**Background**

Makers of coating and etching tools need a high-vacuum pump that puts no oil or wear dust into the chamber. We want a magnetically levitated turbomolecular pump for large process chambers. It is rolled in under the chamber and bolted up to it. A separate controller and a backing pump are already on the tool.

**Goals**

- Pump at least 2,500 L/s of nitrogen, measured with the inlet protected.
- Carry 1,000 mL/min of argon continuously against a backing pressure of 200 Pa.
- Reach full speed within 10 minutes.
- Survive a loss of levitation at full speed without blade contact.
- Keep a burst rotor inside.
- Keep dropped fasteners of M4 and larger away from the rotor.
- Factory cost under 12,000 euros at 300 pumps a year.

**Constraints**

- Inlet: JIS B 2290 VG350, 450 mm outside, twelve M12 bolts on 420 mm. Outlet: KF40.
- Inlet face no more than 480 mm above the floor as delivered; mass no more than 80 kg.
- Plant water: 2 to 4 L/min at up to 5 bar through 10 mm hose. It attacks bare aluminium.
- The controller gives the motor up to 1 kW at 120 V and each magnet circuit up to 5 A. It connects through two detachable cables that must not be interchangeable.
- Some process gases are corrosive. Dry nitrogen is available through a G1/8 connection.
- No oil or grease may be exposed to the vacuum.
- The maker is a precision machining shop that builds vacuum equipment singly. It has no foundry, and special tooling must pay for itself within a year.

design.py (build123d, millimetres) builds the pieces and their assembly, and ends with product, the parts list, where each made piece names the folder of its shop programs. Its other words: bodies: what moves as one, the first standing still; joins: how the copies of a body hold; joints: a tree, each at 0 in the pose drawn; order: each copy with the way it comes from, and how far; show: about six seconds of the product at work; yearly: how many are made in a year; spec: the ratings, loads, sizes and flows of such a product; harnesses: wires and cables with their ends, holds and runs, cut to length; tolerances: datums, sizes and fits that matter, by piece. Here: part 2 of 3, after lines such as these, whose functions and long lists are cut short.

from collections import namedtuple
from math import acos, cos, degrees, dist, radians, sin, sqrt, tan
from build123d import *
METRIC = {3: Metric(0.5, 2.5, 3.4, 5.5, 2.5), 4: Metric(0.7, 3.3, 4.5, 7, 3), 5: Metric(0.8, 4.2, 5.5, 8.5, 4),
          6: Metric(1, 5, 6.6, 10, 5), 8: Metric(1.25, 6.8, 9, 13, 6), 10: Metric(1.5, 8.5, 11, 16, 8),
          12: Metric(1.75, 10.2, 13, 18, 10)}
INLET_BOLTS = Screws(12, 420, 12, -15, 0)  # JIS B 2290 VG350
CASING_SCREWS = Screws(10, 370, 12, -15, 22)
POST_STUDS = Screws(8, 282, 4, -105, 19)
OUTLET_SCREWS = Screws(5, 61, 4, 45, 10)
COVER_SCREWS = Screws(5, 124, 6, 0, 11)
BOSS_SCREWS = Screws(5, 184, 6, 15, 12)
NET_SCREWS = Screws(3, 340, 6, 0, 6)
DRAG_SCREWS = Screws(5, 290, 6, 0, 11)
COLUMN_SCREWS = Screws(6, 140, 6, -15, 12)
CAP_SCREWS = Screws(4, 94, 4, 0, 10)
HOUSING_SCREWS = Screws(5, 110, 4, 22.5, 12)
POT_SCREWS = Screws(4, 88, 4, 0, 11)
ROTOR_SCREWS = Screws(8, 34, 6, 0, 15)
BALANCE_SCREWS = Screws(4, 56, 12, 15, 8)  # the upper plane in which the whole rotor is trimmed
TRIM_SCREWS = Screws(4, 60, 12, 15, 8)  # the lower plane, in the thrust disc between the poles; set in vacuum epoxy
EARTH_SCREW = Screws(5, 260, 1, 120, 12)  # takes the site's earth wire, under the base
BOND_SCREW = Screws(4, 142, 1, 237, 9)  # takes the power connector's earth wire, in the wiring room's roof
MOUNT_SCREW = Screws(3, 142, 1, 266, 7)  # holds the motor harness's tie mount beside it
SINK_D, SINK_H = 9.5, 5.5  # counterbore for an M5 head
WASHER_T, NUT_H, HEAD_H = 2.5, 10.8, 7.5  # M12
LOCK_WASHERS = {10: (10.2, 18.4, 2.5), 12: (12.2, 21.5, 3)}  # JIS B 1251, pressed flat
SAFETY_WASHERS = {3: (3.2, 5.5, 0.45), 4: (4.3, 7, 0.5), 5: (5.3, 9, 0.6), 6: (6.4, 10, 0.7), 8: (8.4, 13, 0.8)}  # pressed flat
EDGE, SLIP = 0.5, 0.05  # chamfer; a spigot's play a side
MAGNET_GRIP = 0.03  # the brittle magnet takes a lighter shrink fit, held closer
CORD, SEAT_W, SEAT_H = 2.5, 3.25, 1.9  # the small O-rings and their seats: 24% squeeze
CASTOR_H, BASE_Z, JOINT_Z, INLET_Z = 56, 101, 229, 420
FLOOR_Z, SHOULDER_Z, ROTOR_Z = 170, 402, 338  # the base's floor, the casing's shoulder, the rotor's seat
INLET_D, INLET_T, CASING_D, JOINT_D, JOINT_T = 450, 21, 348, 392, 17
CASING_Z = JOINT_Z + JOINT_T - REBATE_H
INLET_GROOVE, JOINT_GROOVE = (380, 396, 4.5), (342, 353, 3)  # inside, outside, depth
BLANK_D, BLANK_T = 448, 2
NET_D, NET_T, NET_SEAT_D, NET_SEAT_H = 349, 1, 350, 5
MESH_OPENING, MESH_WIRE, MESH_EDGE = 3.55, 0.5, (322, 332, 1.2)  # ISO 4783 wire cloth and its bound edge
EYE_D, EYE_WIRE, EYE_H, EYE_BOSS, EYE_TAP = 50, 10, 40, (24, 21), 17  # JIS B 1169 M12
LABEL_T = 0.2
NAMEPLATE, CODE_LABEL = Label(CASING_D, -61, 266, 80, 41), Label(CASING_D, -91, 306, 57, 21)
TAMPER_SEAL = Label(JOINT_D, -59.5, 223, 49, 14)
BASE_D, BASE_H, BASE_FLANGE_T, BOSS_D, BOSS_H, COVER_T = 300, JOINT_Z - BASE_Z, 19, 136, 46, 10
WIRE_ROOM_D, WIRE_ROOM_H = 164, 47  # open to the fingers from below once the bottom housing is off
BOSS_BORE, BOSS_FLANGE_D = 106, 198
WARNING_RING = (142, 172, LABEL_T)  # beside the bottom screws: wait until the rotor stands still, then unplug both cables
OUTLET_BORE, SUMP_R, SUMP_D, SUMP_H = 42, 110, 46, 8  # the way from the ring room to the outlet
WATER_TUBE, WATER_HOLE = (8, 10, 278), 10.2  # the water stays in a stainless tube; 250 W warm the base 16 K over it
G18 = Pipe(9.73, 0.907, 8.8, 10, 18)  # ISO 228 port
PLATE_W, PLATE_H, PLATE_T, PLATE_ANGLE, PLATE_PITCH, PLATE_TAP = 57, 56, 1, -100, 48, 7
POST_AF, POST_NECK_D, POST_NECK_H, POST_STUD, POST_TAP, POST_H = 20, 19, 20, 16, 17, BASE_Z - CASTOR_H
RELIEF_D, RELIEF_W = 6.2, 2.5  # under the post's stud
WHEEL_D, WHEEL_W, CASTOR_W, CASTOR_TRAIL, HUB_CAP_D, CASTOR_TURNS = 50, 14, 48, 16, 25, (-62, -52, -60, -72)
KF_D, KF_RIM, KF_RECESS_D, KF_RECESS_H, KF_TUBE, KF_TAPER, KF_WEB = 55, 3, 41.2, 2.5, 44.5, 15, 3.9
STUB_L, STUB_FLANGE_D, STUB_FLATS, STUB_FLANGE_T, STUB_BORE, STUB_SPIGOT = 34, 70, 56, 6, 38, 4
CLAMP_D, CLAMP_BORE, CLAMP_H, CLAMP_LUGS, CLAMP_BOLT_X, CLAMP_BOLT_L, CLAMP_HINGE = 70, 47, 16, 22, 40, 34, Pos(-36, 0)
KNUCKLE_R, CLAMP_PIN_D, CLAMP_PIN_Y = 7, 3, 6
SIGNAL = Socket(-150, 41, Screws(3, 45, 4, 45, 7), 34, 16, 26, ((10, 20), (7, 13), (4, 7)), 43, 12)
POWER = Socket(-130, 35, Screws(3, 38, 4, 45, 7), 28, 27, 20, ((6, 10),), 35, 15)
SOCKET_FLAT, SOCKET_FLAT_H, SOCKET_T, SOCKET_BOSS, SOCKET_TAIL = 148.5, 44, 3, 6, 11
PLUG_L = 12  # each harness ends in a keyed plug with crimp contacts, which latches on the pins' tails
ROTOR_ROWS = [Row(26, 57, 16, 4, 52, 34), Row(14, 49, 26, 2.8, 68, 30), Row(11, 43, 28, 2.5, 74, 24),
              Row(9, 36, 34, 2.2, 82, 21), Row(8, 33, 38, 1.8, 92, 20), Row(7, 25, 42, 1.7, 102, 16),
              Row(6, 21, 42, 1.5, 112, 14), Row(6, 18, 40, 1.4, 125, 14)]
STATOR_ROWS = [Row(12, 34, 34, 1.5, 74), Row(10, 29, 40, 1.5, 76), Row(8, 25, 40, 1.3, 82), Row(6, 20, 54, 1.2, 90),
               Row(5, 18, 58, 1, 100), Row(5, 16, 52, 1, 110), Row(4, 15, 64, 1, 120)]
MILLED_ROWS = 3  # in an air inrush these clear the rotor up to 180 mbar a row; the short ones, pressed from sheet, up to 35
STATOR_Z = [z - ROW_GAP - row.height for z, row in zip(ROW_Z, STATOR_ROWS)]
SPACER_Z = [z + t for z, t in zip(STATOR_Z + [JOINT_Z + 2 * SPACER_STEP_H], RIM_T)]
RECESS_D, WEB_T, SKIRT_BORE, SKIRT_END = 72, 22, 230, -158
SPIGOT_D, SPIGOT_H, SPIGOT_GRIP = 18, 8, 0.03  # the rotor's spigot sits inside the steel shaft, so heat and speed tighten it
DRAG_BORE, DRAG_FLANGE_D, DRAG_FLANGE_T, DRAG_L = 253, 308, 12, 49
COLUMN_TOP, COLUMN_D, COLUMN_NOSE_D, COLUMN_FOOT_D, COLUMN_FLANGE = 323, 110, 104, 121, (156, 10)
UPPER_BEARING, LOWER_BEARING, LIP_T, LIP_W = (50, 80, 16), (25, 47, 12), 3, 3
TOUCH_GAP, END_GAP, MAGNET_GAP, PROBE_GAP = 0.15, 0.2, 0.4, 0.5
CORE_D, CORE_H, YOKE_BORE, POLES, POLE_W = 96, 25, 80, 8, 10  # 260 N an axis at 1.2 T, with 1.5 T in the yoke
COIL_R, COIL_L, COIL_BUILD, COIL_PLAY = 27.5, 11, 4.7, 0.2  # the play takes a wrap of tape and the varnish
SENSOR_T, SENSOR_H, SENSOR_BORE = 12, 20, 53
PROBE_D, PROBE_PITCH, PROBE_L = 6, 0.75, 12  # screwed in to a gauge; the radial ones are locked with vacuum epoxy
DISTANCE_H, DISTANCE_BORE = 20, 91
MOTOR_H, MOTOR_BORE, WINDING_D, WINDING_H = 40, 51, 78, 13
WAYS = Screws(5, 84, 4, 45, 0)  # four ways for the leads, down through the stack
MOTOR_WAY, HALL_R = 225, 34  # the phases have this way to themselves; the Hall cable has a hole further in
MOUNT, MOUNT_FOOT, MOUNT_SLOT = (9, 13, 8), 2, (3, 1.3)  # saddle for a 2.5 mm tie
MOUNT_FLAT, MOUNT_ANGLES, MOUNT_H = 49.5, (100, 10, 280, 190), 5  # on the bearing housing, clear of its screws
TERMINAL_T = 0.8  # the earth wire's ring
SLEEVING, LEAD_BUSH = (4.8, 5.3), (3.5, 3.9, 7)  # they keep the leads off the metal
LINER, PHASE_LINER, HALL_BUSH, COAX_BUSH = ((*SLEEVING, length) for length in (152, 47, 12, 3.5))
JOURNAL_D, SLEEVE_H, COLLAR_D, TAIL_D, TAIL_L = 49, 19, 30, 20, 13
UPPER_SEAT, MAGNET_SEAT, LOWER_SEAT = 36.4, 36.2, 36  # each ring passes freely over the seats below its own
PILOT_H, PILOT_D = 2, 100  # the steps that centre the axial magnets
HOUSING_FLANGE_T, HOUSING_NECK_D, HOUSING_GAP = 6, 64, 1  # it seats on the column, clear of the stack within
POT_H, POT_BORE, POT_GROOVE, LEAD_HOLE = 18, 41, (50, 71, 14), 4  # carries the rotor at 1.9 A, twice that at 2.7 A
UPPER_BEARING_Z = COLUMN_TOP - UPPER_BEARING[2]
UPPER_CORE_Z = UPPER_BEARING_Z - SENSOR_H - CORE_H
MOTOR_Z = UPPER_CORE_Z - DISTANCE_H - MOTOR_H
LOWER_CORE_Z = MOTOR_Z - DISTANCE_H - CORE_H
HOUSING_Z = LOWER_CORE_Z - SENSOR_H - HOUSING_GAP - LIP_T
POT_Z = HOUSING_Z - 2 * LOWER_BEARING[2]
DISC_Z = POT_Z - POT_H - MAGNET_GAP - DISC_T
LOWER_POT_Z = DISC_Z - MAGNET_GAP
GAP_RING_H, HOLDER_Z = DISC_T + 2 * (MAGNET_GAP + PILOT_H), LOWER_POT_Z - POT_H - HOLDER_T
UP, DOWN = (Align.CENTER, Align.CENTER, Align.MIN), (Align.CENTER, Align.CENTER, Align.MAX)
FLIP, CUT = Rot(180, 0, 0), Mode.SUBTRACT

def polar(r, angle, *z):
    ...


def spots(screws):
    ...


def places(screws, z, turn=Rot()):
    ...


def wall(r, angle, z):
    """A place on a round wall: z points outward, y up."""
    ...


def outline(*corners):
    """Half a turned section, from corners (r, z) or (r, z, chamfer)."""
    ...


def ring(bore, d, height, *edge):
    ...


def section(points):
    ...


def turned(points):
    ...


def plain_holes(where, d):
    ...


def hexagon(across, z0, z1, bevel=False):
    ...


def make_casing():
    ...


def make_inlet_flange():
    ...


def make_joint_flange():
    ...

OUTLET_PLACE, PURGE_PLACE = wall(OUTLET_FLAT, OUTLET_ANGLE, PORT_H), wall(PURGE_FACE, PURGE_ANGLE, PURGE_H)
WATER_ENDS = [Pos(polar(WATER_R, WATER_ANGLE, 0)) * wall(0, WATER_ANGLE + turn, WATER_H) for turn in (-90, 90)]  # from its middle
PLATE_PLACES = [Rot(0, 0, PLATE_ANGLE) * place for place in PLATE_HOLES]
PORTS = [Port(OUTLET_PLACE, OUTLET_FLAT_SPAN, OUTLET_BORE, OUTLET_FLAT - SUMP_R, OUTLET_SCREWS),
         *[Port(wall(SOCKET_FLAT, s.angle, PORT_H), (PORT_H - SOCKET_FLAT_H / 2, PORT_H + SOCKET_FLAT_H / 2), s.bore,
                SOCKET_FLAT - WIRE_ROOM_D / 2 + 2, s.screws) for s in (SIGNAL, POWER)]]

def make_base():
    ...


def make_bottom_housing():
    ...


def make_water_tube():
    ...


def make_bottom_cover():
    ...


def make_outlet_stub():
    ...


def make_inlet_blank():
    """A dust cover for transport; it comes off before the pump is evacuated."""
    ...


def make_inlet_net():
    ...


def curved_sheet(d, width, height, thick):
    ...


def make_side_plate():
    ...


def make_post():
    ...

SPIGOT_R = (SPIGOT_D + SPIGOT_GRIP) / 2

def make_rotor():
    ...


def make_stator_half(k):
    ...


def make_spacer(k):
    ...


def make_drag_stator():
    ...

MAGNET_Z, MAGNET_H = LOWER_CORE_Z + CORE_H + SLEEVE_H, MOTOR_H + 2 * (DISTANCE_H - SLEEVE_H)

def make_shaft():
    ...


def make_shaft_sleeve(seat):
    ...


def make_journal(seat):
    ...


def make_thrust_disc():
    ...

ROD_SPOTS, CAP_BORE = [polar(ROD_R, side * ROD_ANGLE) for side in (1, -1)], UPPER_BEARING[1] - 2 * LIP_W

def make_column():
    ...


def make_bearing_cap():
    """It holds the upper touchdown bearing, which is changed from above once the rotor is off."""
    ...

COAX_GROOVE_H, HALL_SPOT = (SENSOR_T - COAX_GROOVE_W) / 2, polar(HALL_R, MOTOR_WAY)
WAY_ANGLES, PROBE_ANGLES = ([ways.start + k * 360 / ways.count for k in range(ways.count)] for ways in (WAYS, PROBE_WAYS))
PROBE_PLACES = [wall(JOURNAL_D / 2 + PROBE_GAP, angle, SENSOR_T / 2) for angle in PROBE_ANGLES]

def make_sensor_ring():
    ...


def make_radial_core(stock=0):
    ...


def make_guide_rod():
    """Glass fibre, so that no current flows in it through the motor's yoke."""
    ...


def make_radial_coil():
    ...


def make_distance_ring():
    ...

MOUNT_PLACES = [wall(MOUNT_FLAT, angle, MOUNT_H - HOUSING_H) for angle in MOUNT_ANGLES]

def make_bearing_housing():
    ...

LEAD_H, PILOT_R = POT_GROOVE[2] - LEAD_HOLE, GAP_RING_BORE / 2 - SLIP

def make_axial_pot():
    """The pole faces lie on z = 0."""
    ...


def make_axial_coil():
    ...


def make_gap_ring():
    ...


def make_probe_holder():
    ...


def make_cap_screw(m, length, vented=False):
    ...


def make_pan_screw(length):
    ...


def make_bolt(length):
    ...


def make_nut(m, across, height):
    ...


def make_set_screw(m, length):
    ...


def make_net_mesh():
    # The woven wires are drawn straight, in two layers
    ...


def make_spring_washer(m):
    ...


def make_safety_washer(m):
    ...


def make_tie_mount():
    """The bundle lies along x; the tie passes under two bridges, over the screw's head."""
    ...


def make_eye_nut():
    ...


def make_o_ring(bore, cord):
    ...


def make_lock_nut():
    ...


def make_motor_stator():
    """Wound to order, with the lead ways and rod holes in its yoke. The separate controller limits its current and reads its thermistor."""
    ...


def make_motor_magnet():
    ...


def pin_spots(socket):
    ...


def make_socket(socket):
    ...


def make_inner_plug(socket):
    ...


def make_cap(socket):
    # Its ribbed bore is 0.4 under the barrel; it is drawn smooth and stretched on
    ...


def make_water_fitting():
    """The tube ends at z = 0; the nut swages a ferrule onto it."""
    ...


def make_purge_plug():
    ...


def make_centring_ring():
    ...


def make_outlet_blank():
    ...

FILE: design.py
def make_clamp_half():
    """The upper half; the lower is the same, turned over."""
    flank = [(r, KF_WEB / 2 + KF_RIM + (KF_D / 2 - r) * tan(radians(KF_TAPER))) for r in (CLAMP_BORE / 2 - 1, KF_D / 2 + 2)]
    hinge = CLAMP_HINGE.position
    slope = degrees(acos((CLAMP_D / 2 - KNUCKLE_R) / hinge.X))
    with BuildPart() as half:
        with BuildSketch():
            Circle(CLAMP_D / 2)
            with Locations(CLAMP_HINGE):
                Circle(KNUCKLE_R)
            Polygon(polar(CLAMP_D / 2, slope), hinge + polar(KNUCKLE_R, slope), hinge + polar(KNUCKLE_R, -slope),
                    polar(CLAMP_D / 2, -slope), align=None)  # the back runs straight out to the knuckle
            with Locations((CLAMP_BOLT_X - 3, 0)):
                RectangleRounded(20, CLAMP_LUGS, 3)  # lug
            Circle(CLAMP_BORE / 2, mode=CUT)
        extrude(amount=CLAMP_H / 2, both=True)
        chamfer(half.edges().group_by(Axis.Z)[0] + half.edges().group_by(Axis.Z)[-1], 1.2)
        split(bisect_by=Plane((0, 0.8, 0), z_dir=(0, 1, 0)))
        with Locations(CLAMP_HINGE):
            Cylinder(KNUCKLE_R - 0.1, CLAMP_H / 2, align=DOWN)
            Cylinder(KNUCKLE_R + 0.2, CLAMP_H / 2, align=UP, mode=CUT)
            Hole(2)
        revolve(section([(r, -z) for r, z in flank] + flank[::-1]), mode=CUT)
        with Locations((CLAMP_BOLT_X + 3, 0)):
            Box(14.6, 30, 5.4, mode=CUT)  # the bolt swings into this fork
        plain_holes([(CLAMP_BOLT_X, CLAMP_PIN_Y)], CLAMP_PIN_D)
    return half.part


def make_clamp_rivet(d):
    with BuildPart() as rivet:
        Cylinder(0.875 * d, 0.6 * d, align=UP)
        fillet(rivet.edges().sort_by(Axis.Z)[-1], 0.6 * d - 0.1)
        Cylinder(d / 2, CLAMP_H / 2, align=DOWN)
        mirror(about=Plane.XY.offset(-CLAMP_H / 2))
    return rivet.part


def make_clamp_bolt():
    with BuildPart() as bolt:
        revolve(section(outline((0, 0), (2.5, 0), (2.5, CLAMP_BOLT_L, EDGE), (0, CLAMP_BOLT_L))))
        with Locations(Rot(90, 0, 0)):
            Cylinder(4, 5.2)
            Hole(CLAMP_PIN_D / 2)
    return bolt.part


def make_wing_nut():
    with BuildPart() as nut:
        Cone(6, 4.5, 11, align=UP)
        with BuildSketch(Plane.XZ) as wings:
            Polygon((3, 2), (7, 3), (13, 19), (11, 26), (4, 24), align=None)
            fillet(wings.vertices().sort_by(Axis.Y)[-3:], 3)
            mirror(about=Plane.YZ)
        extrude(amount=1.5, both=True)
        Hole(2.5)
    return nut.part


AXLE = Pos(CASTOR_TRAIL, 0, WHEEL_D / 2 - CASTOR_H) * Rot(90, 0, 0)
PEDAL = Pos(CASTOR_TRAIL, 0, WHEEL_D / 2 - CASTOR_H) * Rot(0, 48, 0) * Pos(0, 0, WHEEL_D / 2 - 3)


def make_castor_stem():
    with BuildPart() as stem:
        add(hexagon(13, -3, 0))
        Cylinder(POST_STUDS.m / 2, 15, align=UP)
        Cylinder(3.5, 20, align=DOWN)
    return stem.part


def make_castor_body():
    with BuildPart() as body:
        with Locations(AXLE):
            Cylinder(WHEEL_D / 2 - 1, CASTOR_W - 2 * WHEEL_W - 0.4)
            Hole(3.1)
        with Locations((0, 0, -3)):
            Cylinder(8.5, 23, align=DOWN)
            Cylinder(3.6, 17.2, align=DOWN, mode=CUT)
        with Locations(PEDAL):
            Box(20, 15, 5, align=UP, mode=CUT)
    return body.part


def make_castor_pedal():
    with BuildPart() as pedal:
        Box(14, 15, 3, align=UP)
        with Locations(Pos(1, 0, 5) * Rot(0, -48, 0)):
            Box(10, 11, 2.5)
    return pedal.part


def make_castor_wheels():
    inner, outer, r = CASTOR_W / 2 - WHEEL_W, CASTOR_W / 2, WHEEL_D / 2
    with BuildPart() as wheels:
        revolve(section(outline((0, 0), (3, 0), (3, inner), (r, inner, 1), (r, outer), (0, outer))))
        fillet(wheels.edges().filter_by(GeomType.CIRCLE).sort_by(Axis.Z)[-1], 3.5)
        mirror(about=Plane.XY)
    return wheels.part


def make_hub_cap():
    return turned(outline((0, 0), (HUB_CAP_D / 2, 0), (HUB_CAP_D / 2, 1.2, 0.8), (0, 1.2)))


def make_label(label):
    return curved_sheet(label.d, label.width, label.height, LABEL_T)


# ---- Places in the product

def at(z):
    return Pos(0, 0, z)


ON_BASE = at(BASE_Z)
OUTLET, SIGNAL_AT, POWER_AT = [ON_BASE * port.place for port in PORTS]
KF_JOINT, SEATED = OUTLET * at(STUB_L + KF_WEB / 2), at(-SEAT_H / 2)
SENSOR_RINGS = [at(UPPER_BEARING_Z) * FLIP, at(LOWER_CORE_Z - SENSOR_H)]
PROBES = [carrier * probe for carrier in SENSOR_RINGS for probe in PROBE_PLACES] + [at(DISC_Z - TAIL_L - PROBE_GAP) * FLIP]
CORE_ZS = UPPER_CORE_Z, LOWER_CORE_Z
COILS = [wall(COIL_R, (k + 0.5) * 360 / POLES, z + CORE_H / 2) for z in CORE_ZS for k in range(POLES)]
POTS = [at(POT_Z - POT_H), at(LOWER_POT_Z) * Rot(0, 0, 90) * FLIP]
LEAD_BUSHES = [pot * wall(POT_GROOVE[1] / 2, MOTOR_WAY, LEAD_H) for pot in POTS]
WAY_R, LINER_Z, BEARING_WAYS = WAYS.circle / 2, HOUSING_Z + LIP_T, [angle for angle in WAY_ANGLES if angle != MOTOR_WAY]
COAX_BUSH_Z, ROOF_Z = UPPER_BEARING_Z - SENSOR_T - 0.5, BASE_Z + WIRE_ROOM_H
MOUNTS = [at(HOUSING_Z) * place for place in MOUNT_PLACES] + places(MOUNT_SCREW, ROOF_Z, Rot(0, 0, MOUNT_SCREW.start + 90) * FLIP)
MOUNT_AT, BOND_AT = [mount * at(MOUNT_FOOT) for mount in MOUNTS], places(BOND_SCREW, ROOF_Z - TERMINAL_T, FLIP)
FITTINGS = [ON_BASE * end * at(WATER_TUBE[2] / 2) for end in WATER_ENDS]
BALANCE_AT, CAP_AT = places(BALANCE_SCREWS, ROTOR_Z + WEB_T)[::6], places(CAP_SCREWS, COLUMN_TOP + LIP_T)
POT_AT, NET_Z = places(POT_SCREWS, HOLDER_Z, FLIP), INLET_Z - NET_SEAT_H
LOCKED = {8: places(ROTOR_SCREWS, ROTOR_Z + WEB_T), 4: BALANCE_AT + CAP_AT + POT_AT + BOND_AT,
          3: places(NET_SCREWS, NET_Z + NET_T) + MOUNT_AT, 6: places(COLUMN_SCREWS, FLOOR_Z + COLUMN_FLANGE[1]),
          5: places(HOUSING_SCREWS, HOUSING_Z - HOUSING_FLANGE_T, FLIP) + places(EARTH_SCREW, BASE_Z, FLIP)}
ON_WASHER = {m: at(size[2]) for m, size in (SAFETY_WASHERS | LOCK_WASHERS).items()}
CASTORS = [place * Rot(0, 0, turn) for place, turn in zip(places(POST_STUDS, CASTOR_H), CASTOR_TURNS)]
EYES = places(INLET_BOLTS, 0)[::6]
BOLTS = [place for k, place in enumerate(places(INLET_BOLTS, 0)) if k % 6]
OVER, UNDER = INLET_Z + BLANK_T, INLET_Z - INLET_T - WASHER_T

if __name__ == "__main__":
    stators = [make_stator_half(k) for k in range(len(STATOR_ROWS))]
    halves = [[at(z) * Rot(0, 0, turn) * stator for turn in (0, 180)] for z, stator in zip(STATOR_Z, stators)]

    def copies(piece, where, frame=Pos(), offset=Pos()):
        return [frame * place * offset * piece for place in where]

    assembly = Compound(children=[
        ON_BASE * make_base(),  # Base-1
        at(CASING_Z) * make_casing(),  # Casing-1
        at(INLET_Z - INLET_T) * make_inlet_flange(),  # Inlet flange-1
        at(JOINT_Z) * make_joint_flange(),  # Joint flange-1
        at(JOINT_Z - JOINT_GROOVE[2] / 2) * make_o_ring(JOINT_GROOVE[0], 4),  # Casing O-ring-1
        *copies(make_spring_washer(10), places(CASING_SCREWS, JOINT_Z + JOINT_T)),  # Casing washer
        *copies(make_cap_screw(10, 35), places(CASING_SCREWS, JOINT_Z + JOINT_T), offset=ON_WASHER[10]),  # Casing screw
        at(NET_Z) * make_inlet_net(),  # Inlet net-1
        at(NET_Z + NET_T) * make_net_mesh(),  # Net mesh-1
        *copies(make_cap_screw(3, 6, True), LOCKED[3][:NET_SCREWS.count], offset=ON_WASHER[3]),  # Net screw
        at(INLET_Z - INLET_GROOVE[2] / 2) * make_o_ring(INLET_GROOVE[0], 6),  # Inlet O-ring-1
        at(INLET_Z) * make_inlet_blank(),  # Inlet blank-1
        *copies(turned(ring(13, 24, WASHER_T)), [at(OVER) * p for p in BOLTS] + [at(UNDER) * p for p in BOLTS + EYES]),  # Washer
        *copies(make_bolt(55), BOLTS, at(OVER + WASHER_T)),  # Inlet bolt
        *copies(make_spring_washer(12), BOLTS, at(UNDER), FLIP),  # Lock washer
        *copies(make_nut(12, METRIC[12].head, NUT_H), BOLTS, at(UNDER), FLIP * ON_WASHER[12]),  # Inlet nut
        *copies(make_bolt(40), EYES, at(UNDER), FLIP),  # Lifting bolt
        *copies(make_eye_nut(), EYES, at(OVER)),  # Eye nut
        at(ROTOR_Z) * make_rotor(),  # Rotor-1
        *copies(make_cap_screw(8, 35, True), LOCKED[8], offset=ON_WASHER[8]),  # Rotor screw
        *copies(make_cap_screw(4, 6, True), BALANCE_AT, offset=ON_WASHER[4]),  # Balance screw
        *copies(make_set_screw(4, 6), places(TRIM_SCREWS, DISC_Z + 1, FLIP)[::6]),  # Trim screw
        *copies(make_safety_washer(3), LOCKED[3]),  # Safety washer M3
        *copies(make_safety_washer(4), LOCKED[4]),  # Safety washer M4
        *copies(make_safety_washer(5), LOCKED[5]),  # Safety washer M5
        *copies(make_safety_washer(6), LOCKED[6]),  # Safety washer M6
        *copies(make_safety_washer(8), LOCKED[8]),  # Safety washer M8
        *halves[0],  # Stator half 1
        *halves[1],  # Stator half 2
        *halves[2],  # Stator half 3
        *halves[3],  # Stator half 4
        *halves[4],  # Stator half 5
        *halves[5],  # Stator half 6
        *halves[6],  # Stator half 7
        at(SPACER_Z[0]) * make_spacer(0),  # Spacer 1-1
        at(SPACER_Z[1]) * make_spacer(1),  # Spacer 2-1
        at(SPACER_Z[2]) * make_spacer(2),  # Spacer 3-1
        at(SPACER_Z[3]) * make_spacer(3),  # Spacer 4-1
        at(SPACER_Z[4]) * make_spacer(4),  # Spacer 5-1
        at(SPACER_Z[5]) * make_spacer(5),  # Spacer 6-1
        at(SPACER_Z[6]) * make_spacer(6),  # Spacer 7-1
        at(SPACER_Z[7]) * make_spacer(7),  # Spacer 8-1
        at(JOINT_Z) * make_drag_stator(),  # Drag stator-1
        *copies(make_cap_screw(5, 16, True), places(DRAG_SCREWS, JOINT_Z + DRAG_FLANGE_T - SINK_H)),  # Drag screw
        at(ROTOR_Z) * make_shaft(),  # Shaft-1
        *copies(make_shaft_sleeve(UPPER_SEAT), [at(CORE_H), at(-SLEEVE_H)], at(UPPER_CORE_Z)),  # Shaft sleeve
        *copies(make_shaft_sleeve(LOWER_SEAT), [at(CORE_H), at(-SLEEVE_H)], at(LOWER_CORE_Z)),  # Lower shaft sleeve
        at(UPPER_CORE_Z) * make_journal(UPPER_SEAT),  # Journal-1
        at(LOWER_CORE_Z) * make_journal(LOWER_SEAT),  # Lower journal-1
        at(MAGNET_Z) * make_motor_magnet(),  # Motor magnet-1
        at(DISC_Z) * make_thrust_disc(),  # Thrust disc-1
        at(DISC_Z) * FLIP * make_lock_nut(),  # Lock nut-1
        at(FLOOR_Z) * make_column(),  # Column-1
        *copies(make_cap_screw(6, 20, True), LOCKED[6], offset=ON_WASHER[6]),  # Column screw
        at(UPPER_BEARING_Z) * turned(ring(*UPPER_BEARING, 0.6)),  # Upper touchdown bearing-1
        at(COLUMN_TOP) * make_bearing_cap(),  # Bearing cap-1
        *copies(make_cap_screw(4, 12, True), CAP_AT, offset=ON_WASHER[4]),  # Bearing cap screw
        *copies(make_guide_rod(), map(Pos, ROD_SPOTS), SENSOR_RINGS[1]),  # Guide rod
        *copies(make_sensor_ring(), SENSOR_RINGS),  # Sensor ring
        *copies(Cylinder(PROBE_D / 2, PROBE_L, align=UP), PROBES),  # Position probe
        *copies(make_radial_core(), map(at, CORE_ZS)),  # Radial core
        *copies(make_radial_coil(), COILS),  # Radial coil
        *copies(make_distance_ring(), [at(MOTOR_Z + MOTOR_H), at(MOTOR_Z - DISTANCE_H)]),  # Distance ring
        at(MOTOR_Z) * make_motor_stator(),  # Motor stator-1
        at(HOUSING_Z) * make_bearing_housing(),  # Bearing housing-1
        *copies(make_cap_screw(5, 16, True), LOCKED[5][:-1], offset=ON_WASHER[5]),  # Housing screw
        *copies(turned(ring(*LINER)), [Pos(polar(WAY_R, angle, LINER_Z)) for angle in BEARING_WAYS]),  # Lead liner
        Pos(polar(WAY_R, MOTOR_WAY, LINER_Z)) * turned(ring(*PHASE_LINER)),  # Phase liner-1
        SENSOR_RINGS[1] * Pos(*HALL_SPOT, 0.5) * turned(ring(*HALL_BUSH)),  # Hall bush-1
        *copies(turned(ring(*COAX_BUSH)), [Pos(polar(WAY_R, angle, COAX_BUSH_Z)) for angle in BEARING_WAYS]),  # Coax bush
        *copies(make_tie_mount(), MOUNTS),  # Tie mount
        *copies(make_cap_screw(3, 8, True), MOUNT_AT, offset=ON_WASHER[3]),  # Mount screw
        BOND_AT[0] * ON_WASHER[4] * make_cap_screw(4, 8, True),  # Inner earth screw-1
        *copies(turned(ring(*LOWER_BEARING, 0.6)), [at(POT_Z + LOWER_BEARING[2]), at(POT_Z)]),  # Lower touchdown bearing
        *copies(make_axial_pot(), POTS),  # Axial pot
        *copies(make_axial_coil(), POTS, offset=at(POT_GROOVE[2]) * FLIP),  # Axial coil
        *copies(turned(ring(*LEAD_BUSH)), LEAD_BUSHES),  # Lead bush
        at(LOWER_POT_Z - PILOT_H) * make_gap_ring(),  # Gap ring-1
        at(HOLDER_Z) * make_probe_holder(),  # Probe holder-1
        at(HOLDER_Z) * FLIP * make_nut(PROBE_D, 10, 3.2),  # Probe nut-1
        *copies(make_cap_screw(4, 60), POT_AT, offset=ON_WASHER[4]),  # Pot screw
        ON_BASE * make_bottom_housing(),  # Bottom housing-1
        at(BASE_Z + SEAT_H / 2) * make_o_ring(WIRE_ROOM_D, CORD),  # Bottom O-ring-1
        *copies(make_cap_screw(5, 20), places(BOSS_SCREWS, BASE_Z - COVER_T, FLIP)),  # Bottom screw
        at(BASE_Z - COVER_T) * FLIP * turned(ring(*WARNING_RING)),  # Warning label-1
        at(BASE_Z - BOSS_H) * make_bottom_cover(),  # Bottom cover-1
        at(BASE_Z - BOSS_H + SEAT_H / 2) * make_o_ring(BOSS_BORE, CORD),  # Cover O-ring-1
        *copies(make_cap_screw(5, 12), places(COVER_SCREWS, BASE_Z - BOSS_H - COVER_T + SINK_H, FLIP)),  # Cover screw
        OUTLET * make_outlet_stub(),  # Outlet stub-1
        OUTLET * SEATED * make_o_ring(OUTLET_BORE, CORD),  # Outlet O-ring-1
        *copies(make_cap_screw(5, 14), places(OUTLET_SCREWS, STUB_FLANGE_T), OUTLET),  # Outlet screw
        KF_JOINT * make_centring_ring(),  # Centring ring-1
        KF_JOINT * make_o_ring(42, 5),  # Centring seal-1
        KF_JOINT * at(KF_WEB / 2) * make_outlet_blank(),  # Outlet blank-1
        *copies(make_clamp_half(), [Rot(), FLIP], KF_JOINT),  # Clamp half
        KF_JOINT * CLAMP_HINGE * at(CLAMP_H / 2) * make_clamp_rivet(4),  # Clamp rivet-1
        KF_JOINT * Pos(CLAMP_BOLT_X, -CLAMP_PIN_Y, CLAMP_H / 2) * make_clamp_rivet(CLAMP_PIN_D),  # Bolt rivet-1
        KF_JOINT * Pos(CLAMP_BOLT_X, -CLAMP_PIN_Y) * Rot(-90, 0, 0) * make_clamp_bolt(),  # Clamp bolt-1
        KF_JOINT * Pos(CLAMP_BOLT_X, CLAMP_LUGS / 2) * Rot(-90, 0, 0) * make_wing_nut(),  # Wing nut-1
        SIGNAL_AT * make_socket(SIGNAL),  # Signal connector-1
        SIGNAL_AT * at(-SOCKET_BOSS) * make_inner_plug(SIGNAL),  # Signal plug-1
        SIGNAL_AT * SEATED * make_o_ring(SIGNAL.bore, CORD),  # Signal O-ring-1
        SIGNAL_AT * at(SIGNAL.length) * make_cap(SIGNAL),  # Yellow cap-1
        POWER_AT * make_socket(POWER),  # Power connector-1
        POWER_AT * at(-SOCKET_BOSS) * make_inner_plug(POWER),  # Power plug-1
        POWER_AT * SEATED * make_o_ring(POWER.bore, CORD),  # Power O-ring-1
        POWER_AT * at(POWER.length) * make_cap(POWER),  # Red cap-1
        *copies(make_pan_screw(8), [port.place * p for port in PORTS[1:] for p in places(port.screws, SOCKET_T)], ON_BASE),  # Connector screw
        ON_BASE * Rot(0, 0, PLATE_ANGLE) * make_side_plate(),  # Side plate-1
        *copies(make_pan_screw(6), PLATE_PLACES, ON_BASE, at(PLATE_T)),  # Plate screw
        FITTINGS[0] * FLIP * make_water_tube(),  # Water tube-1
        *copies(make_water_fitting(), FITTINGS),  # Water fitting
        ON_BASE * PURGE_PLACE * make_purge_plug(),  # Purge plug-1
        LOCKED[5][-1] * ON_WASHER[5] * make_cap_screw(5, 10),  # Earth screw-1
        *copies(make_post(), places(POST_STUDS, BASE_Z)),  # Post
        *copies(make_castor_stem(), CASTORS),  # Castor stem
        *copies(make_castor_body(), CASTORS),  # Castor body
        *copies(make_castor_pedal(), CASTORS, offset=PEDAL),  # Castor pedal
        *copies(make_castor_wheels(), CASTORS, offset=AXLE),  # Castor wheels
        *copies(make_hub_cap(), [c * AXLE * side for c in CASTORS for side in (Rot(), FLIP)], offset=at(CASTOR_W / 2)),  # Hub cap
        at(NAMEPLATE.z) * Rot(0, 0, NAMEPLATE.angle) * make_label(NAMEPLATE),  # Nameplate-1
        at(CODE_LABEL.z) * Rot(0, 0, CODE_LABEL.angle) * make_label(CODE_LABEL),  # Code label-1
        at(TAMPER_SEAL.z) * Rot(0, 0, TAMPER_SEAL.angle) * make_label(TAMPER_SEAL),  # Tamper label-1
    ])


# ---- Wiring
# It all lies in the purged fore-vacuum, and none of it moves: PTFE and FEP insulation, PTFE spiral wrap, ETFE ties,
# polyimide tape and vacuum epoxy. Each unit's leads are threaded loose; their contacts and plug go on last, outside the base.

COAX_D, HALL_D = 1.13, 2.5
YOKE_Z = UPPER_CORE_Z + CORE_H
LOOM_R, LOOM_Z, LOOM_LAG = MOUNT_FLAT + MOUNT[2], POT_Z + MOUNT_H, 35  # a branch meets the loom so many degrees past its notch
LOOM = {100: 3.1, 55: 3.8, 10: 4.3, 325: 4.9, 280: 5.7, 235: 6.1, 190: 7.5}  # the loom's thickness at those angles
UPPER_WAYS = (-45, 45, 135, 315)  # the upper bearing's leads turn away from the guide rods and the motor's way
AXES, RISE, FALL = ("X+", "Y+", "X-", "Y-"), (0, 0, 1), (0, 0, -1)
STACKED, MAGNETS_ON, PLUGGED = "@upper sensors", "Pot screw-4", "Connector screw-8"
# Signal connector: pins 1 to 20 feed the ten magnets, two each; each probe's core and screen lie side by side on the inner circles.
COAX_PINS = [*range(21, 33, 2), *range(34, 40, 2)]
# Power connector: pins 1 to 3 are the phases, 4 is earth, 5 to 10 the Hall sensors and the thermistor, which shares their 0 V.
# These fine cores take contacts with a reduced barrel; their screen is crimped in with the 0 V core, and is open at the motor.
PHASES = {"U": "red", "V": "white", "W": "black"}
HALL_CORES = {"0V": "black", "HALL U": "yellow", "HALL V": "orange", "HALL W": "blue", "NTC": "white", "+5V": "red"}


def led(angle, side, z, *points):
    """Where the fitter leads a run: (radius, degrees from that angle to that side, height over z)."""
    return [polar(r, angle + side * turn, z + rise) for r, turn, rise in points]


def wire_end(copy, by, place, **more):
    return {"on": copy, "by": by, "at": list(place.position), "out": list(place.z_axis.direction),
            "row": list(place.x_axis.direction), **more}


def plug_end(name, socket, place, amps):
    return wire_end(f"{name} connector-1", f"circular {len(pin_spots(socket))}", place * at(-SOCKET_BOSS - PLUG_L) * FLIP,
                    drawn=f"{name} plug-1", amps=amps, fitted_in_place=True)


def stuck(by, copy, point, along, after):
    return {"by": by, "on": copy, "at": point, "along": along, "after": after}


def coil_ends(n, k, head):
    """Sleeved solder joints on both coils of pole pair k in radial magnet n, at their upper (1) or lower (-1) heads."""
    coils = [POLES * (n - 1) + (2 * k + step) % POLES for step in (-1, 0)]
    return {f"coil {c + 1}": wire_end(f"Radial coil-{c + 1}", "solder", COILS[c] * Pos(side * POLE_W / 2, head * (CORE_H / 2 + 3), COIL_L),
                                      after=f"Radial coil-{POLES * n}") for c, side in zip(coils, (1, -1))}


def coil_links(n):
    """On the motor's side, a link puts the two coils of each pole pair in series, as north and south."""
    ends, runs, wires = {}, [], []
    for k, (axis, angle) in enumerate(zip(AXES, PROBE_ANGLES)):
        a, b = pair = coil_ends(n, k, (-1, 1)[n - 1])
        ends |= pair
        runs.append([a, 29, polar(WAY_R + 1, angle, ends[a]["at"][2]), b])
        wires.append([f"{axis}{n} link", f"{a}.1", f"{b}.1", "AWG24 PTFE white", 1])
    return {"name": f"Coil links {n}", "after": f"Radial coil-{POLES * n}", "ends": ends, "runs": runs, "wires": wires}

def bearing_harness():
    ends, holds, runs, wires, cables = {"plug": plug_end("Signal", SIGNAL, SIGNAL_AT, 5)}, {}, [], [], []

    def magnet(net, pins, size, amps):
        for pin, pole, colour in zip(pins, "AB", ("red", "blue")):
            wires.append([f"{net} {pole}", f"plug.{len(wires) + 1}", pin, f"{size} PTFE {colour}", amps])

    def pole_pair(n, k):
        """1 A of bias, 4 A at the peak."""
        pair = coil_ends(n, k, (1, -1)[n - 1])
        ends.update(pair)
        magnet(f"{AXES[k]}{n}", [f"{end}.1" for end in pair], "AWG24", 1)
        return list(pair)

    def probe(net, n):
        pin, end = COAX_PINS[len(cables)], f"probe {n}"
        ends[end] = wire_end(f"Position probe-{n}", "lead", PROBES[n - 1] * at(PROBE_L))
        cables.append({"kind": "FEP coax", "d": COAX_D, "from": "plug", "to": end,
                       "cores": [[f"{net} gap", str(pin), "1", "white", 0.02], [f"{net} screen", str(pin + 1), "2", "grey", 0.02]]})
        return end

    def branch(angle):
        """Out of a notch and clockwise into the loom; the first branch goes on to the first tie."""
        meets = (angle - LOOM_LAG) % 360
        if meets in LOOM:
            return [f"foot {angle:g}", 50, *led(angle, -1, LOOM_Z, (47, 2, 12), (54, 10, 5), (58, 22, 1)), f"loom {meets:g}"]
        return [f"foot {angle:g}", 91, *led(angle, -1, LOOM_Z, (48, 2, 12), (53, 10, 5), (54, 33, 0), (57, 64, 0)), f"loom {MOUNT_ANGLES[0]}"]

    # The loom runs round the bearing housing. A loop before the bore lets the plug be drawn out of the base.
    loom = []
    for angle, d in LOOM.items():
        tie = {"tie": f"Tie mount-{MOUNT_ANGLES.index(angle) + 1}", "after": PLUGGED} if angle in MOUNT_ANGLES else {}
        holds[f"loom {angle}"] = {**tie, "at": polar(LOOM_R + d / 2, angle, LOOM_Z), "along": polar(1, angle - 90, 0)}
        loom += [47, f"loom {angle}"]
    loop = led(SIGNAL.angle, -1, LOOM_Z, (65, 36, 2), (72, 40, 17), (72, 28, 29), (70, 15, 26), (82, 4, 21))
    runs += [{"via": loom[1:], "cover": "ties"}, {"via": [loom[-1], 146, *loop, "plug"], "cover": "white spiral"}]

    # Upper bearing: down three liners. A pole pair's two leads lie together, on the yoke; the probe's lies apart, in the groove.
    for n, angle in enumerate(BEARING_WAYS, 1):  # a dab at the foot takes the pull, and leaves the liner open to vent
        mouth, foot = f"way {angle:g}", f"foot {angle:g}"
        holds[mouth] = {"at": polar(WAY_R, angle, YOKE_Z - 2), "along": FALL}
        holds[foot] = stuck("glue", f"Lead liner-{n}", polar(WAY_R + 1, angle, LINER_Z - 0.5), polar(0.15, angle, -1), STACKED)
        runs += [[mouth, 149.8, foot], branch(angle)]
    for k, (angle, way) in enumerate(zip(PROBE_ANGLES, UPPER_WAYS)):
        side, mouth, yoke, groove = round((way - angle) / 45), f"way {way % 360}", f"yoke {angle:g}", f"groove {angle:g}"
        far, near = pole_pair(1, k)[::side]
        on_yoke, in_groove = led(angle, side, YOKE_Z, (44, 27, 1.2), (45, 23, SENSOR_H - COAX_GROOVE_H - COAX_D / 2))
        holds[yoke] = stuck("glue", "Radial core-1", on_yoke, polar(1, angle + 120 * side, 0.15), "Lead liner-3")
        holds[groove] = stuck("glue", "Sensor ring-1", in_groove, polar(1, angle + 118 * side, 0), STACKED)
        runs += [[probe(f"{AXES[k]}1", 1 + -k % 4), 23, *led(angle, side, YOKE_Z, (42, 2, 14), (45, 8, 15)), groove],
                 [groove, 30, *led(angle, side, YOKE_Z, (43, 42, 13), (WAY_R, 44, 9)), mouth],
                 [far, 37, *led(angle, side, YOKE_Z, (44, -11, 2), (45, 8, 1)), yoke], [near, 12, yoke],
                 [yoke, 21.5, *led(angle, side, YOKE_Z, (42, 40, 6)), mouth]]

    # Lower bearing: down behind its probes
    for k, angle in enumerate(PROBE_ANGLES):
        hole, foot = f"hole {angle:g}", f"foot {angle:g}"
        holds[hole] = stuck("glue", "Sensor ring-2", polar(44, angle, LOWER_CORE_Z - 10), FALL, STACKED)
        holds[foot] = {"at": polar(45.5, angle, HOUSING_Z), "along": polar(0.25, angle, -1)}
        runs += [[end, 19, *led(angle, side, LOWER_CORE_Z, (44, 12, -3)), hole] for end, side in zip(pole_pair(2, k), (-1, 1))]
        runs += [[hole, 14, foot], [probe(f"{AXES[k]}2", 5 + k), 14.6, foot], branch(angle)]

    # Axial bearing: up the flute
    for n, bush in enumerate(LEAD_BUSHES, 1):
        ends[f"axial coil {n}"] = wire_end(f"Axial coil-{n}", "solder", bush * at(-0.5), pitch=1.3, after=f"Axial pot-{n}")
        magnet(f"Z{n}", [f"axial coil {n}.{pin}" for pin in (1, 2)], "AWG22", 2.7)
    holds["holder"] = stuck("tape", "Probe holder-1", polar(30, MOTOR_WAY, HOLDER_Z - COAX_D / 2), polar(1, MOTOR_WAY, 0), MAGNETS_ON)
    holds["flute"] = stuck("tape", "Gap ring-1", polar(43.3, MOTOR_WAY, DISC_Z + 6), RISE, MAGNETS_ON)
    holds["axial"] = {"at": polar(53, MOTOR_WAY - 11, POT_Z - 2.5), "along": polar(1, MOTOR_WAY - 80, 0.5)}
    runs += [[probe("Z", 9), 37.5, *led(MOTOR_WAY, 1, HOLDER_Z, (5, 0, -11), (13, 0, -10)), "holder"],
             ["holder", 40, *led(MOTOR_WAY, -1, HOLDER_Z, (41, 0, 0.5), (45, 3, 11)), "flute"],
             ["axial coil 2", 27, *led(MOTOR_WAY, 1, HOLDER_Z, (42, 0, 11), (46.5, 1, 16)), "flute"],
             ["flute", 25, *led(MOTOR_WAY, -1, POT_Z, (46, 2, -11)), "axial"],
             ["axial coil 1", 24, *led(MOTOR_WAY, 1, POT_Z, (44, 0, -8)), "axial"], ["axial", 28, loom[-1]]]
    return {"name": "Bearings", "after": STACKED, "ends": ends, "holds": holds, "runs": runs, "wires": wires, "cables": cables}


def motor_harness():
    """The phases carry 6 A while running up. Past its tie, a loop lets the plug be drawn out of the base."""
    loop = led(POWER.angle, 1, LOOM_Z, (75, 49, 10), (76, 35, -6), (76, 18, 0), (77, 5, 10), (92, 0, 17))
    return {
        "name": "Motor", "after": STACKED,
        "ends": {"plug": plug_end("Power", POWER, POWER_AT, 13),
                 "phases": wire_end("Motor stator-1", "lead", wall(WINDING_D / 2, MOTOR_WAY, MOTOR_Z - 5) * Rot(55, 0, 0), pitch=1.8),
                 "hall": wire_end("Motor stator-1", "lead", Pos(*HALL_SPOT, MOTOR_Z - WINDING_H) * FLIP),
                 "earth": {"on": "Inner earth screw-1", "by": "ring M4", "at": [*spots(BOND_SCREW)[0], ROOF_Z],
                           "out": polar(1, BOND_SCREW.start + 100, 0), "row": FALL, "after": "Inner earth screw-1"}},
        "holds": {"liner": stuck("glue", "Phase liner-1", polar(WAY_R + 0.5, MOTOR_WAY, LINER_Z + 2.5), FALL, STACKED),
                  "notch": {"at": polar(52, MOTOR_WAY + 1, LOOM_Z + 10), "along": polar(1, MOTOR_WAY + 8, -0.15)},
                  "roof": {"tie": "Tie mount-5", "at": [*spots(MOUNT_SCREW)[0], ROOF_Z - MOUNT[2] - 3],
                           "along": polar(1, MOUNT_SCREW.start + 90, 0), "after": PLUGGED}},
        "runs": [["phases", 60, polar(WAY_R, MOTOR_WAY, MOTOR_Z - 17), "liner", 19.5, "notch"],
                 ["hall", 75, *led(MOTOR_WAY, 1, HOUSING_Z, (HALL_R, 0, 16), (HALL_R, 0, 5), (42, 0, -5)), "notch"],
                 {"via": ["notch", 62, *led(MOTOR_WAY, 1, LOOM_Z, (66, 8, 10), (71, 20, 16)), "roof"], "cover": "white spiral"},
                 ["earth", 28, "roof"], {"via": ["roof", 149, *loop, "plug"], "cover": "white spiral"}],
        "wires": [*[[net, f"plug.{n}", f"phases.{n}", f"AWG18 PTFE 600 V {colour}", 6] for n, (net, colour) in enumerate(PHASES.items(), 1)],
                  ["PE", "plug.4", "earth.1", "AWG18 PTFE 600 V green-yellow"]],
        "cables": [{"kind": "6x0.05 screened PTFE cable", "d": HALL_D, "from": "plug", "to": "hall",
                    "cores": [[net, str(n + 4), str(n), colour, 0.03] for n, (net, colour) in enumerate(HALL_CORES.items(), 1)]}],
    }


# ---- The product

def named(piece, last, first=1):
    return [f"{piece}-{n}" for n in range(first, last + 1)]


def made(name, material, finish, **more):
    return {name: {"folder": name.lower().replace(" ", "_"), "material": material, "finish": finish, **more}}


def bought(name, material, finish, **more):
    return {"bought": name, "material": material, "finish": finish, **more}


def thread(male, d, pitch, z0, z1):
    return {"male": male, "d": d, "pitch": pitch, "from": [0, 0, z0], "to": [0, 0, z1]}


def put(what, way, travel):
    """One step; way is 1 from above, -1 from below, or the place along whose z it comes."""
    way = [0, 0, way] if isinstance(way, int) else list(way.z_axis.direction)
    return {"put": what if isinstance(what, list) else [what], "from": way, "travel": travel}


def hook(name, *moves):
    """One step round a corner."""
    return {"put": [name], "path": [list(move) for move in moves]}


def group(name, first, *steps):
    return {"group": name, "steps": [{"put": [first]}, *steps]}


def mount_on(n, travel):
    return [put(name, MOUNTS[n - 1], travel) for name in (f"Tie mount-{n}", f"Safety washer M3-{NET_SCREWS.count + n}", f"Mount screw-{n}")]


def castor(n):
    return [f"Castor {part}-{n}" for part in ("stem", "body", "pedal", "wheels")] + named("Hub cap", 2 * n, 2 * n - 1)


ALLOY, SHEET, STAINLESS, CORE_STEEL = "aluminium 6061-T6", "aluminium 5052-H32", "stainless steel 304", "electrical steel M270-35A"
MOTOR = f"frameless brushless vacuum motor 96 x 40, hub bore {MAGNET_SEAT} H5, two poles, 120 V 800 W, 21000 rpm, with Hall sensors and thermistor"
CASTOR, CLAMP = "twin-wheel castor 50, unhooded, M8 x 15, brake, 50 kg", "KF clamp KF40, hinged, wing nut"
CENTRING = "KF40 centring ring with FKM O-ring 42 x 5"
SIGNAL_SOCKET = "hermetic square-flange receptacle, shell 22, 40 pins, 5 A, with vacuum-side plug"
POWER_SOCKET = "hermetic square-flange receptacle, shell 18, 10 pins, 13 A, with vacuum-side plug"
BLACK = "black nickel"
SHAFT_STACK = ["Shaft sleeve-1", "Journal-1", "Shaft sleeve-2", "Motor magnet-1", "Lower shaft sleeve-1", "Lower journal-1",
               "Lower shaft sleeve-2"]
COLUMN_STACK = ["Hall bush-1", named("Guide rod", 2), "@radial magnet 2", "Phase liner-1", "Distance ring-2", "Motor stator-1",
                "Distance ring-1", "@radial magnet 1", named("Lead liner", 3), "@upper sensors"]
PROBES_IN = [put(f"Position probe-{n}", place, 30) for n, place in enumerate(PROBES, 1)]

product = {
    "name": "Magnetically levitated turbomolecular pump",
    "yearly": 300,
    "pieces": {
        **made("Base", ALLOY, "nickel"), **made("Casing", STAINLESS, "stainless"),
        **made("Inlet flange", STAINLESS, "stainless"), **made("Joint flange", STAINLESS, "stainless"),
        **made("Bottom housing", ALLOY, "nickel"), **made("Water tube", "stainless steel 316", "stainless"),
        **made("Bottom cover", ALLOY, "nickel"), **made("Outlet stub", STAINLESS, "stainless"),
        **made("Inlet blank", SHEET, "aluminium"), **made("Inlet net", STAINLESS, "stainless"),
        **made("Side plate", SHEET, "grey paint"),
        **made("Post", "stainless steel 303", "stainless", threads=[thread(True, 8, 1.25, RELIEF_W, POST_STUD)]),
        **made("Rotor", "aluminium 2618", BLACK), **made("Drag stator", ALLOY, BLACK),
        **{name: piece for k in range(len(STATOR_ROWS))
           for name, piece in made(f"Stator half {k + 1}", *((ALLOY, "nickel") if k < MILLED_ROWS else (SHEET, BLACK))).items()},
        **{name: piece for k in range(len(ROTOR_ROWS)) for name, piece in made(f"Spacer {k + 1}", ALLOY, "nickel").items()},
        **made("Shaft", "alloy steel 42CrMo4", "steel"), **made("Shaft sleeve", "titanium grade 5", "steel"),
        **made("Journal", CORE_STEEL, "steel"), **made("Thrust disc", "alloy steel 42CrMo4", "steel"),
        **made("Lower journal", CORE_STEEL, "steel"), **made("Lower shaft sleeve", "titanium grade 5", "steel"),
        **made("Bearing cap", STAINLESS, "stainless"), **made("Guide rod", "pultruded GRP", "#c8c8a0 plastic"),
        **made("Column", ALLOY, BLACK), **made("Sensor ring", ALLOY, "aluminium"),
        **made("Radial core", CORE_STEEL, "steel"), **made("Radial coil", "copper winding", "copper"),
        **made("Distance ring", ALLOY, "aluminium"), **made("Bearing housing", ALLOY, "aluminium"),
        **made("Axial pot", "stainless steel 430", "stainless"), **made("Axial coil", "copper winding", "copper"),
        **made("Gap ring", STAINLESS, "stainless"), **made("Probe holder", STAINLESS, "stainless"),
        **{name: {"bought": size, "material": STAINLESS, "finish": "stainless"} for name, size in {
            "Rotor screw": "ISO4762 M8x35 vented", "Column screw": "ISO4762 M6x20 vented", "Net screw": "ISO4762 M3x6 vented",
            "Drag screw": "ISO4762 M5x16 vented", "Housing screw": "ISO4762 M5x16 vented", "Pot screw": "ISO4762 M4x60",
            "Bearing cap screw": "ISO4762 M4x12 vented", "Trim screw": "ISO4026 M4x6", "Probe nut": "ISO4035 M6x0.75",
            "Balance screw": "ISO4762 M4x6 vented", "Casing screw": "ISO4762 M10x35", "Outlet screw": "ISO4762 M5x14",
            "Cover screw": "ISO4762 M5x12", "Bottom screw": "ISO4762 M5x20", "Earth screw": "ISO4762 M5x10",
            "Mount screw": "ISO4762 M3x8 vented", "Inner earth screw": "ISO4762 M4x8 vented",
            "Connector screw": "ISO7045 M3x8", "Plate screw": "ISO7045 M3x6",
            "Inlet bolt": "ISO4017 M12x55", "Lifting bolt": "ISO4017 M12x40", "Inlet nut": "ISO4032 M12", "Washer": "ISO7089 M12",
            "Lock washer": "spring lock washer M12, JIS B 1251", "Casing washer": "spring lock washer M10, JIS B 1251"}.items()},
        **{f"Safety washer M{m}": bought("serrated conical lock washer {} x {} x {}".format(*size), "stainless spring steel 301", "stainless")
           for m, size in SAFETY_WASHERS.items()},
        **{name: bought("polyimide sleeving {} x {} x {}".format(*size), "polyimide", "#b8741a plastic")
           for name, size in {"Lead liner": LINER, "Phase liner": PHASE_LINER, "Hall bush": HALL_BUSH, "Coax bush": COAX_BUSH,
                              "Lead bush": LEAD_BUSH}.items()},
        "Tie mount": bought("screw-on cable tie saddle {} x {} x {}, M3, PEEK".format(*MOUNT), "PEEK", "#c0b090 plastic"),
        **{f"{name} O-ring": bought(f"ORING {bore}x{cord}", "rubber FKM", "black rubber") for name, bore, cord in (
            ("Casing", JOINT_GROOVE[0], 4), ("Cover", BOSS_BORE, CORD), ("Bottom", WIRE_ROOM_D, CORD),
            ("Outlet", OUTLET_BORE, CORD), ("Signal", SIGNAL.bore, CORD), ("Power", POWER.bore, CORD))},
        # 1% of stretch keeps this ring on the groove's inner wall in any mounting position; it is drawn stretched.
        "Inlet O-ring": bought("O-ring JIS B 2401 V380, bore 376, cord 6", "rubber FKM", "black rubber"),
        "Net mesh": bought(f"wire cloth disc {MESH_EDGE[1]}, bound edge, ISO 4783 opening {MESH_OPENING}, wire {MESH_WIRE}", STAINLESS, "stainless"),
        "Eye nut": bought("eye nut JIS B 1169 M12, 220 kg", "steel", "zinc steel", threads=[thread(False, 12, 1.75, 0, EYE_TAP)]),
        "Lock nut": bought("precision lock nut M20 x 1, 32 x 10", "steel", "steel", threads=[thread(False, TAIL_D, 1, 0, 10)]),
        "Motor stator": bought(MOTOR, "laminated silicon steel and potted copper", "copper", grams=1900),
        "Motor magnet": bought(MOTOR, "SmCo ring between a steel hub and sleeve", "steel", grams=290),
        "Upper touchdown bearing": bought("full-complement ball bearing 50 x 80 x 16, dry-lubricated", "stainless steel 440C", "steel", grams=260),
        "Lower touchdown bearing": bought("full-complement angular ball bearing 25 x 47 x 12, dry-lubricated, pair matched to 0.02 in width",
                                          "stainless steel 440C", "steel", grams=80),
        "Position probe": bought("eddy-current probe M6 x 0.75, 12 long, 1 mm range, coaxial lead, 0.1 W", STAINLESS, "stainless", grams=2,
                                 threads=[thread(True, PROBE_D, PROBE_PITCH, 0, PROBE_L)]),
        "Signal connector": bought(SIGNAL_SOCKET, STAINLESS, "nickel", grams=85), "Signal plug": bought(SIGNAL_SOCKET, "PEEK", "#c0b090 plastic"),
        "Power connector": bought(POWER_SOCKET, STAINLESS, "nickel", grams=70), "Power plug": bought(POWER_SOCKET, "PEEK", "#c0b090 plastic"),
        "Yellow cap": bought("push-on dust cap, shell 22", "LDPE", "#d8d020 plastic"),
        "Red cap": bought("push-on dust cap, shell 18", "LDPE", "#d01828 plastic"),
        "Water fitting": bought("water fitting, 10 mm compression to 10 mm push-in, with FKM seal", "stainless steel 316", "stainless"),
        "Purge plug": bought("screw plug G1/8 with FKM seal, hexagon socket 5", "stainless steel 316", "stainless",
                             threads=[thread(True, G18.d, G18.pitch, 0, -8)]),
        "Centring ring": bought(CENTRING, STAINLESS, "stainless", grams=6),
        "Centring seal": bought(CENTRING, "rubber FKM", "black rubber", grams=5.4),
        "Outlet blank": bought("KF blank flange KF40, stainless", STAINLESS, "stainless", grams=77),
        "Clamp half": bought(CLAMP, "aluminium", "aluminium"),
        "Clamp rivet": bought("RIVET 4x16", "steel", "nickel"), "Bolt rivet": bought("RIVET 3x16", "steel", "nickel"),
        "Clamp bolt": bought(CLAMP, "steel", "nickel", threads=[thread(True, 5, 0.8, 15, CLAMP_BOLT_L)]),
        "Wing nut": bought(CLAMP, "steel", "nickel", threads=[thread(False, 5, 0.8, 0, 11)]),
        "Castor stem": bought(CASTOR, "steel", "blackened steel", grams=15, threads=[thread(True, 8, 1.25, 0, 15)]),
        "Castor body": bought(CASTOR, "PA6", "black plastic"), "Castor wheels": bought(CASTOR, "PA6", "black plastic"),
        "Castor pedal": bought(CASTOR, "PA6", "grey plastic"), "Hub cap": bought(CASTOR, "PA6", "grey plastic"),
        **{name: bought(f"self-adhesive label {label.width} x {label.height}", "PET", "white plastic")
           for name, label in (("Nameplate", NAMEPLATE), ("Code label", CODE_LABEL), ("Tamper label", TAMPER_SEAL))},
        "Warning label": bought("self-adhesive ring label {1} x {0}".format(*WARNING_RING), "PET", "#d8d020 plastic"),
    },
    "bodies": {
        "frame": ["Base-1"],
        "rotor": ["Shaft-1", *SHAFT_STACK, "Thrust disc-1", "Lock nut-1", "Rotor-1", *named("Rotor screw", 6), *named("Balance screw", 2),
                  *named("Trim screw", 2), *named("Safety washer M8", 6), *named("Safety washer M4", 2)],
        **{f"castor {n}": castor(n)[1:3] for n in range(1, 5)}, **{f"wheels {n}": castor(n)[3:] for n in range(1, 5)},
    },
    "joins": [
        *[[name, "Shaft-1", "press"] for name in (*SHAFT_STACK, "Rotor-1")],  # shrunk on; the screws draw the rotor home cold
        *[[name, "Casing-1", "weld"] for name in ("Inlet flange-1", "Joint flange-1")],  # TIG from inside, bored flush
        ["Net mesh-1", "Inlet net-1", "weld"],  # spot welds
        ["Water tube-1", "Base-1", "glue"],  # heat-conducting epoxy
        *[[name, "Water tube-1", "crimp"] for name in named("Water fitting", 2)],  # ferrules
        *[[name, "Column-1", "press"] for name in (*named("Sensor ring", 2), *named("Radial core", 2), "Motor stator-1")],  # shrunk in
        *[[name, f"Radial core-{k // POLES + 1}", "glue"] for k, name in enumerate(named("Radial coil", 2 * POLES))],  # varnish
        *[[f"Axial coil-{n}", f"Axial pot-{n}", "glue"] for n in (1, 2)],  # vacuum epoxy
        *[[name, f"Sensor ring-{k // 4 + 1}", "glue"] for k, name in enumerate(named("Position probe", 8))],
        *[[rod, carrier, "glue"] for rod in named("Guide rod", 2) for carrier in named("Sensor ring", 2)],
        *[[f"Lead bush-{n}", f"Axial pot-{n}", "glue"] for n in (1, 2)],
        *[[name, "Sensor ring-2", "glue"] for name in (*named("Lead liner", 3), "Phase liner-1", "Hall bush-1")],
        *[[name, "Sensor ring-1", "glue"] for name in named("Coax bush", 3)],
        ["Yellow cap-1", "Signal connector-1", "press"], ["Red cap-1", "Power connector-1", "press"],
        *[[name, "Casing-1", "glue"] for name in ("Nameplate-1", "Code label-1")],
        ["Warning label-1", "Bottom housing-1", "glue"],
        *[["Tamper label-1", name, "glue"] for name in ("Joint flange-1", "Base-1")],
    ],
    "joints": [
        # The rotor floats in its magnets, 0.15 a side and 0.2 endwise off the touchdown bearings
        # The touchdown bearings stand still until the shaft drops; each is one ring on the frame
        {"name": "rotor", "type": "hinge", "on": "frame", "moves": "rotor", "at": [0, 0, MOTOR_Z], "axis": [0, 0, 1]},
        *[{"name": f"swivel {n}", "type": "hinge", "on": "frame", "moves": f"castor {n}", "at": list(c.position), "axis": [0, 0, 1]}
          for n, c in enumerate(CASTORS, 1)],
        *[{"name": f"wheels {n}", "type": "hinge", "on": f"castor {n}", "moves": f"wheels {n}", "at": list((c * AXLE).position),
           "axis": list(c.y_axis.direction)} for n, c in enumerate(CASTORS, 1)],
    ],
    "tolerances": {
        "Rotor": {"features": [{"at": [SPIGOT_R, 0, -SPIGOT_H / 2], "size": "h6"}]},
        "Shaft": {"features": [{"at": [SPIGOT_D / 2, 0, -SPIGOT_H / 2], "size": "H5"},
                               {"at": [(MAGNET_SEAT + MAGNET_GRIP) / 2, 0, MAGNET_Z + MAGNET_H / 2 - ROTOR_Z], "size": [-0.007, 0]}]},
    },
    "harnesses": [*map(coil_links, (1, 2)), bearing_harness(), motor_harness()],
    "order": [
        # The leads are threaded as the stack is built. With the spindle in the base they are led out of the bores, given their plugs, and tied.
        # Rotor, shaft, disc and nut are first trimmed together in both planes, and go back to their marks; that has no step
        group("casing", "Casing-1", put("Inlet flange-1", 1, 20), put("Joint flange-1", -1, 20)),
        group("net", "Inlet net-1", put("Net mesh-1", 1, 20)),
        group("shaft", "Shaft-1", *[put(name, -1, 250) for name in SHAFT_STACK]),
        group("upper sensors", "Sensor ring-1", *PROBES_IN[:4], put(named("Coax bush", 3), -1, 20)),
        *[group(f"radial magnet {n}", f"Radial core-{n}", *[hook(f"Radial coil-{k + 1}", COILS[k].z_axis.direction * -25, (0, 0, 50))
                                                            for k in range(POLES * (n - 1), POLES * n)])
          for n in (1, 2)],
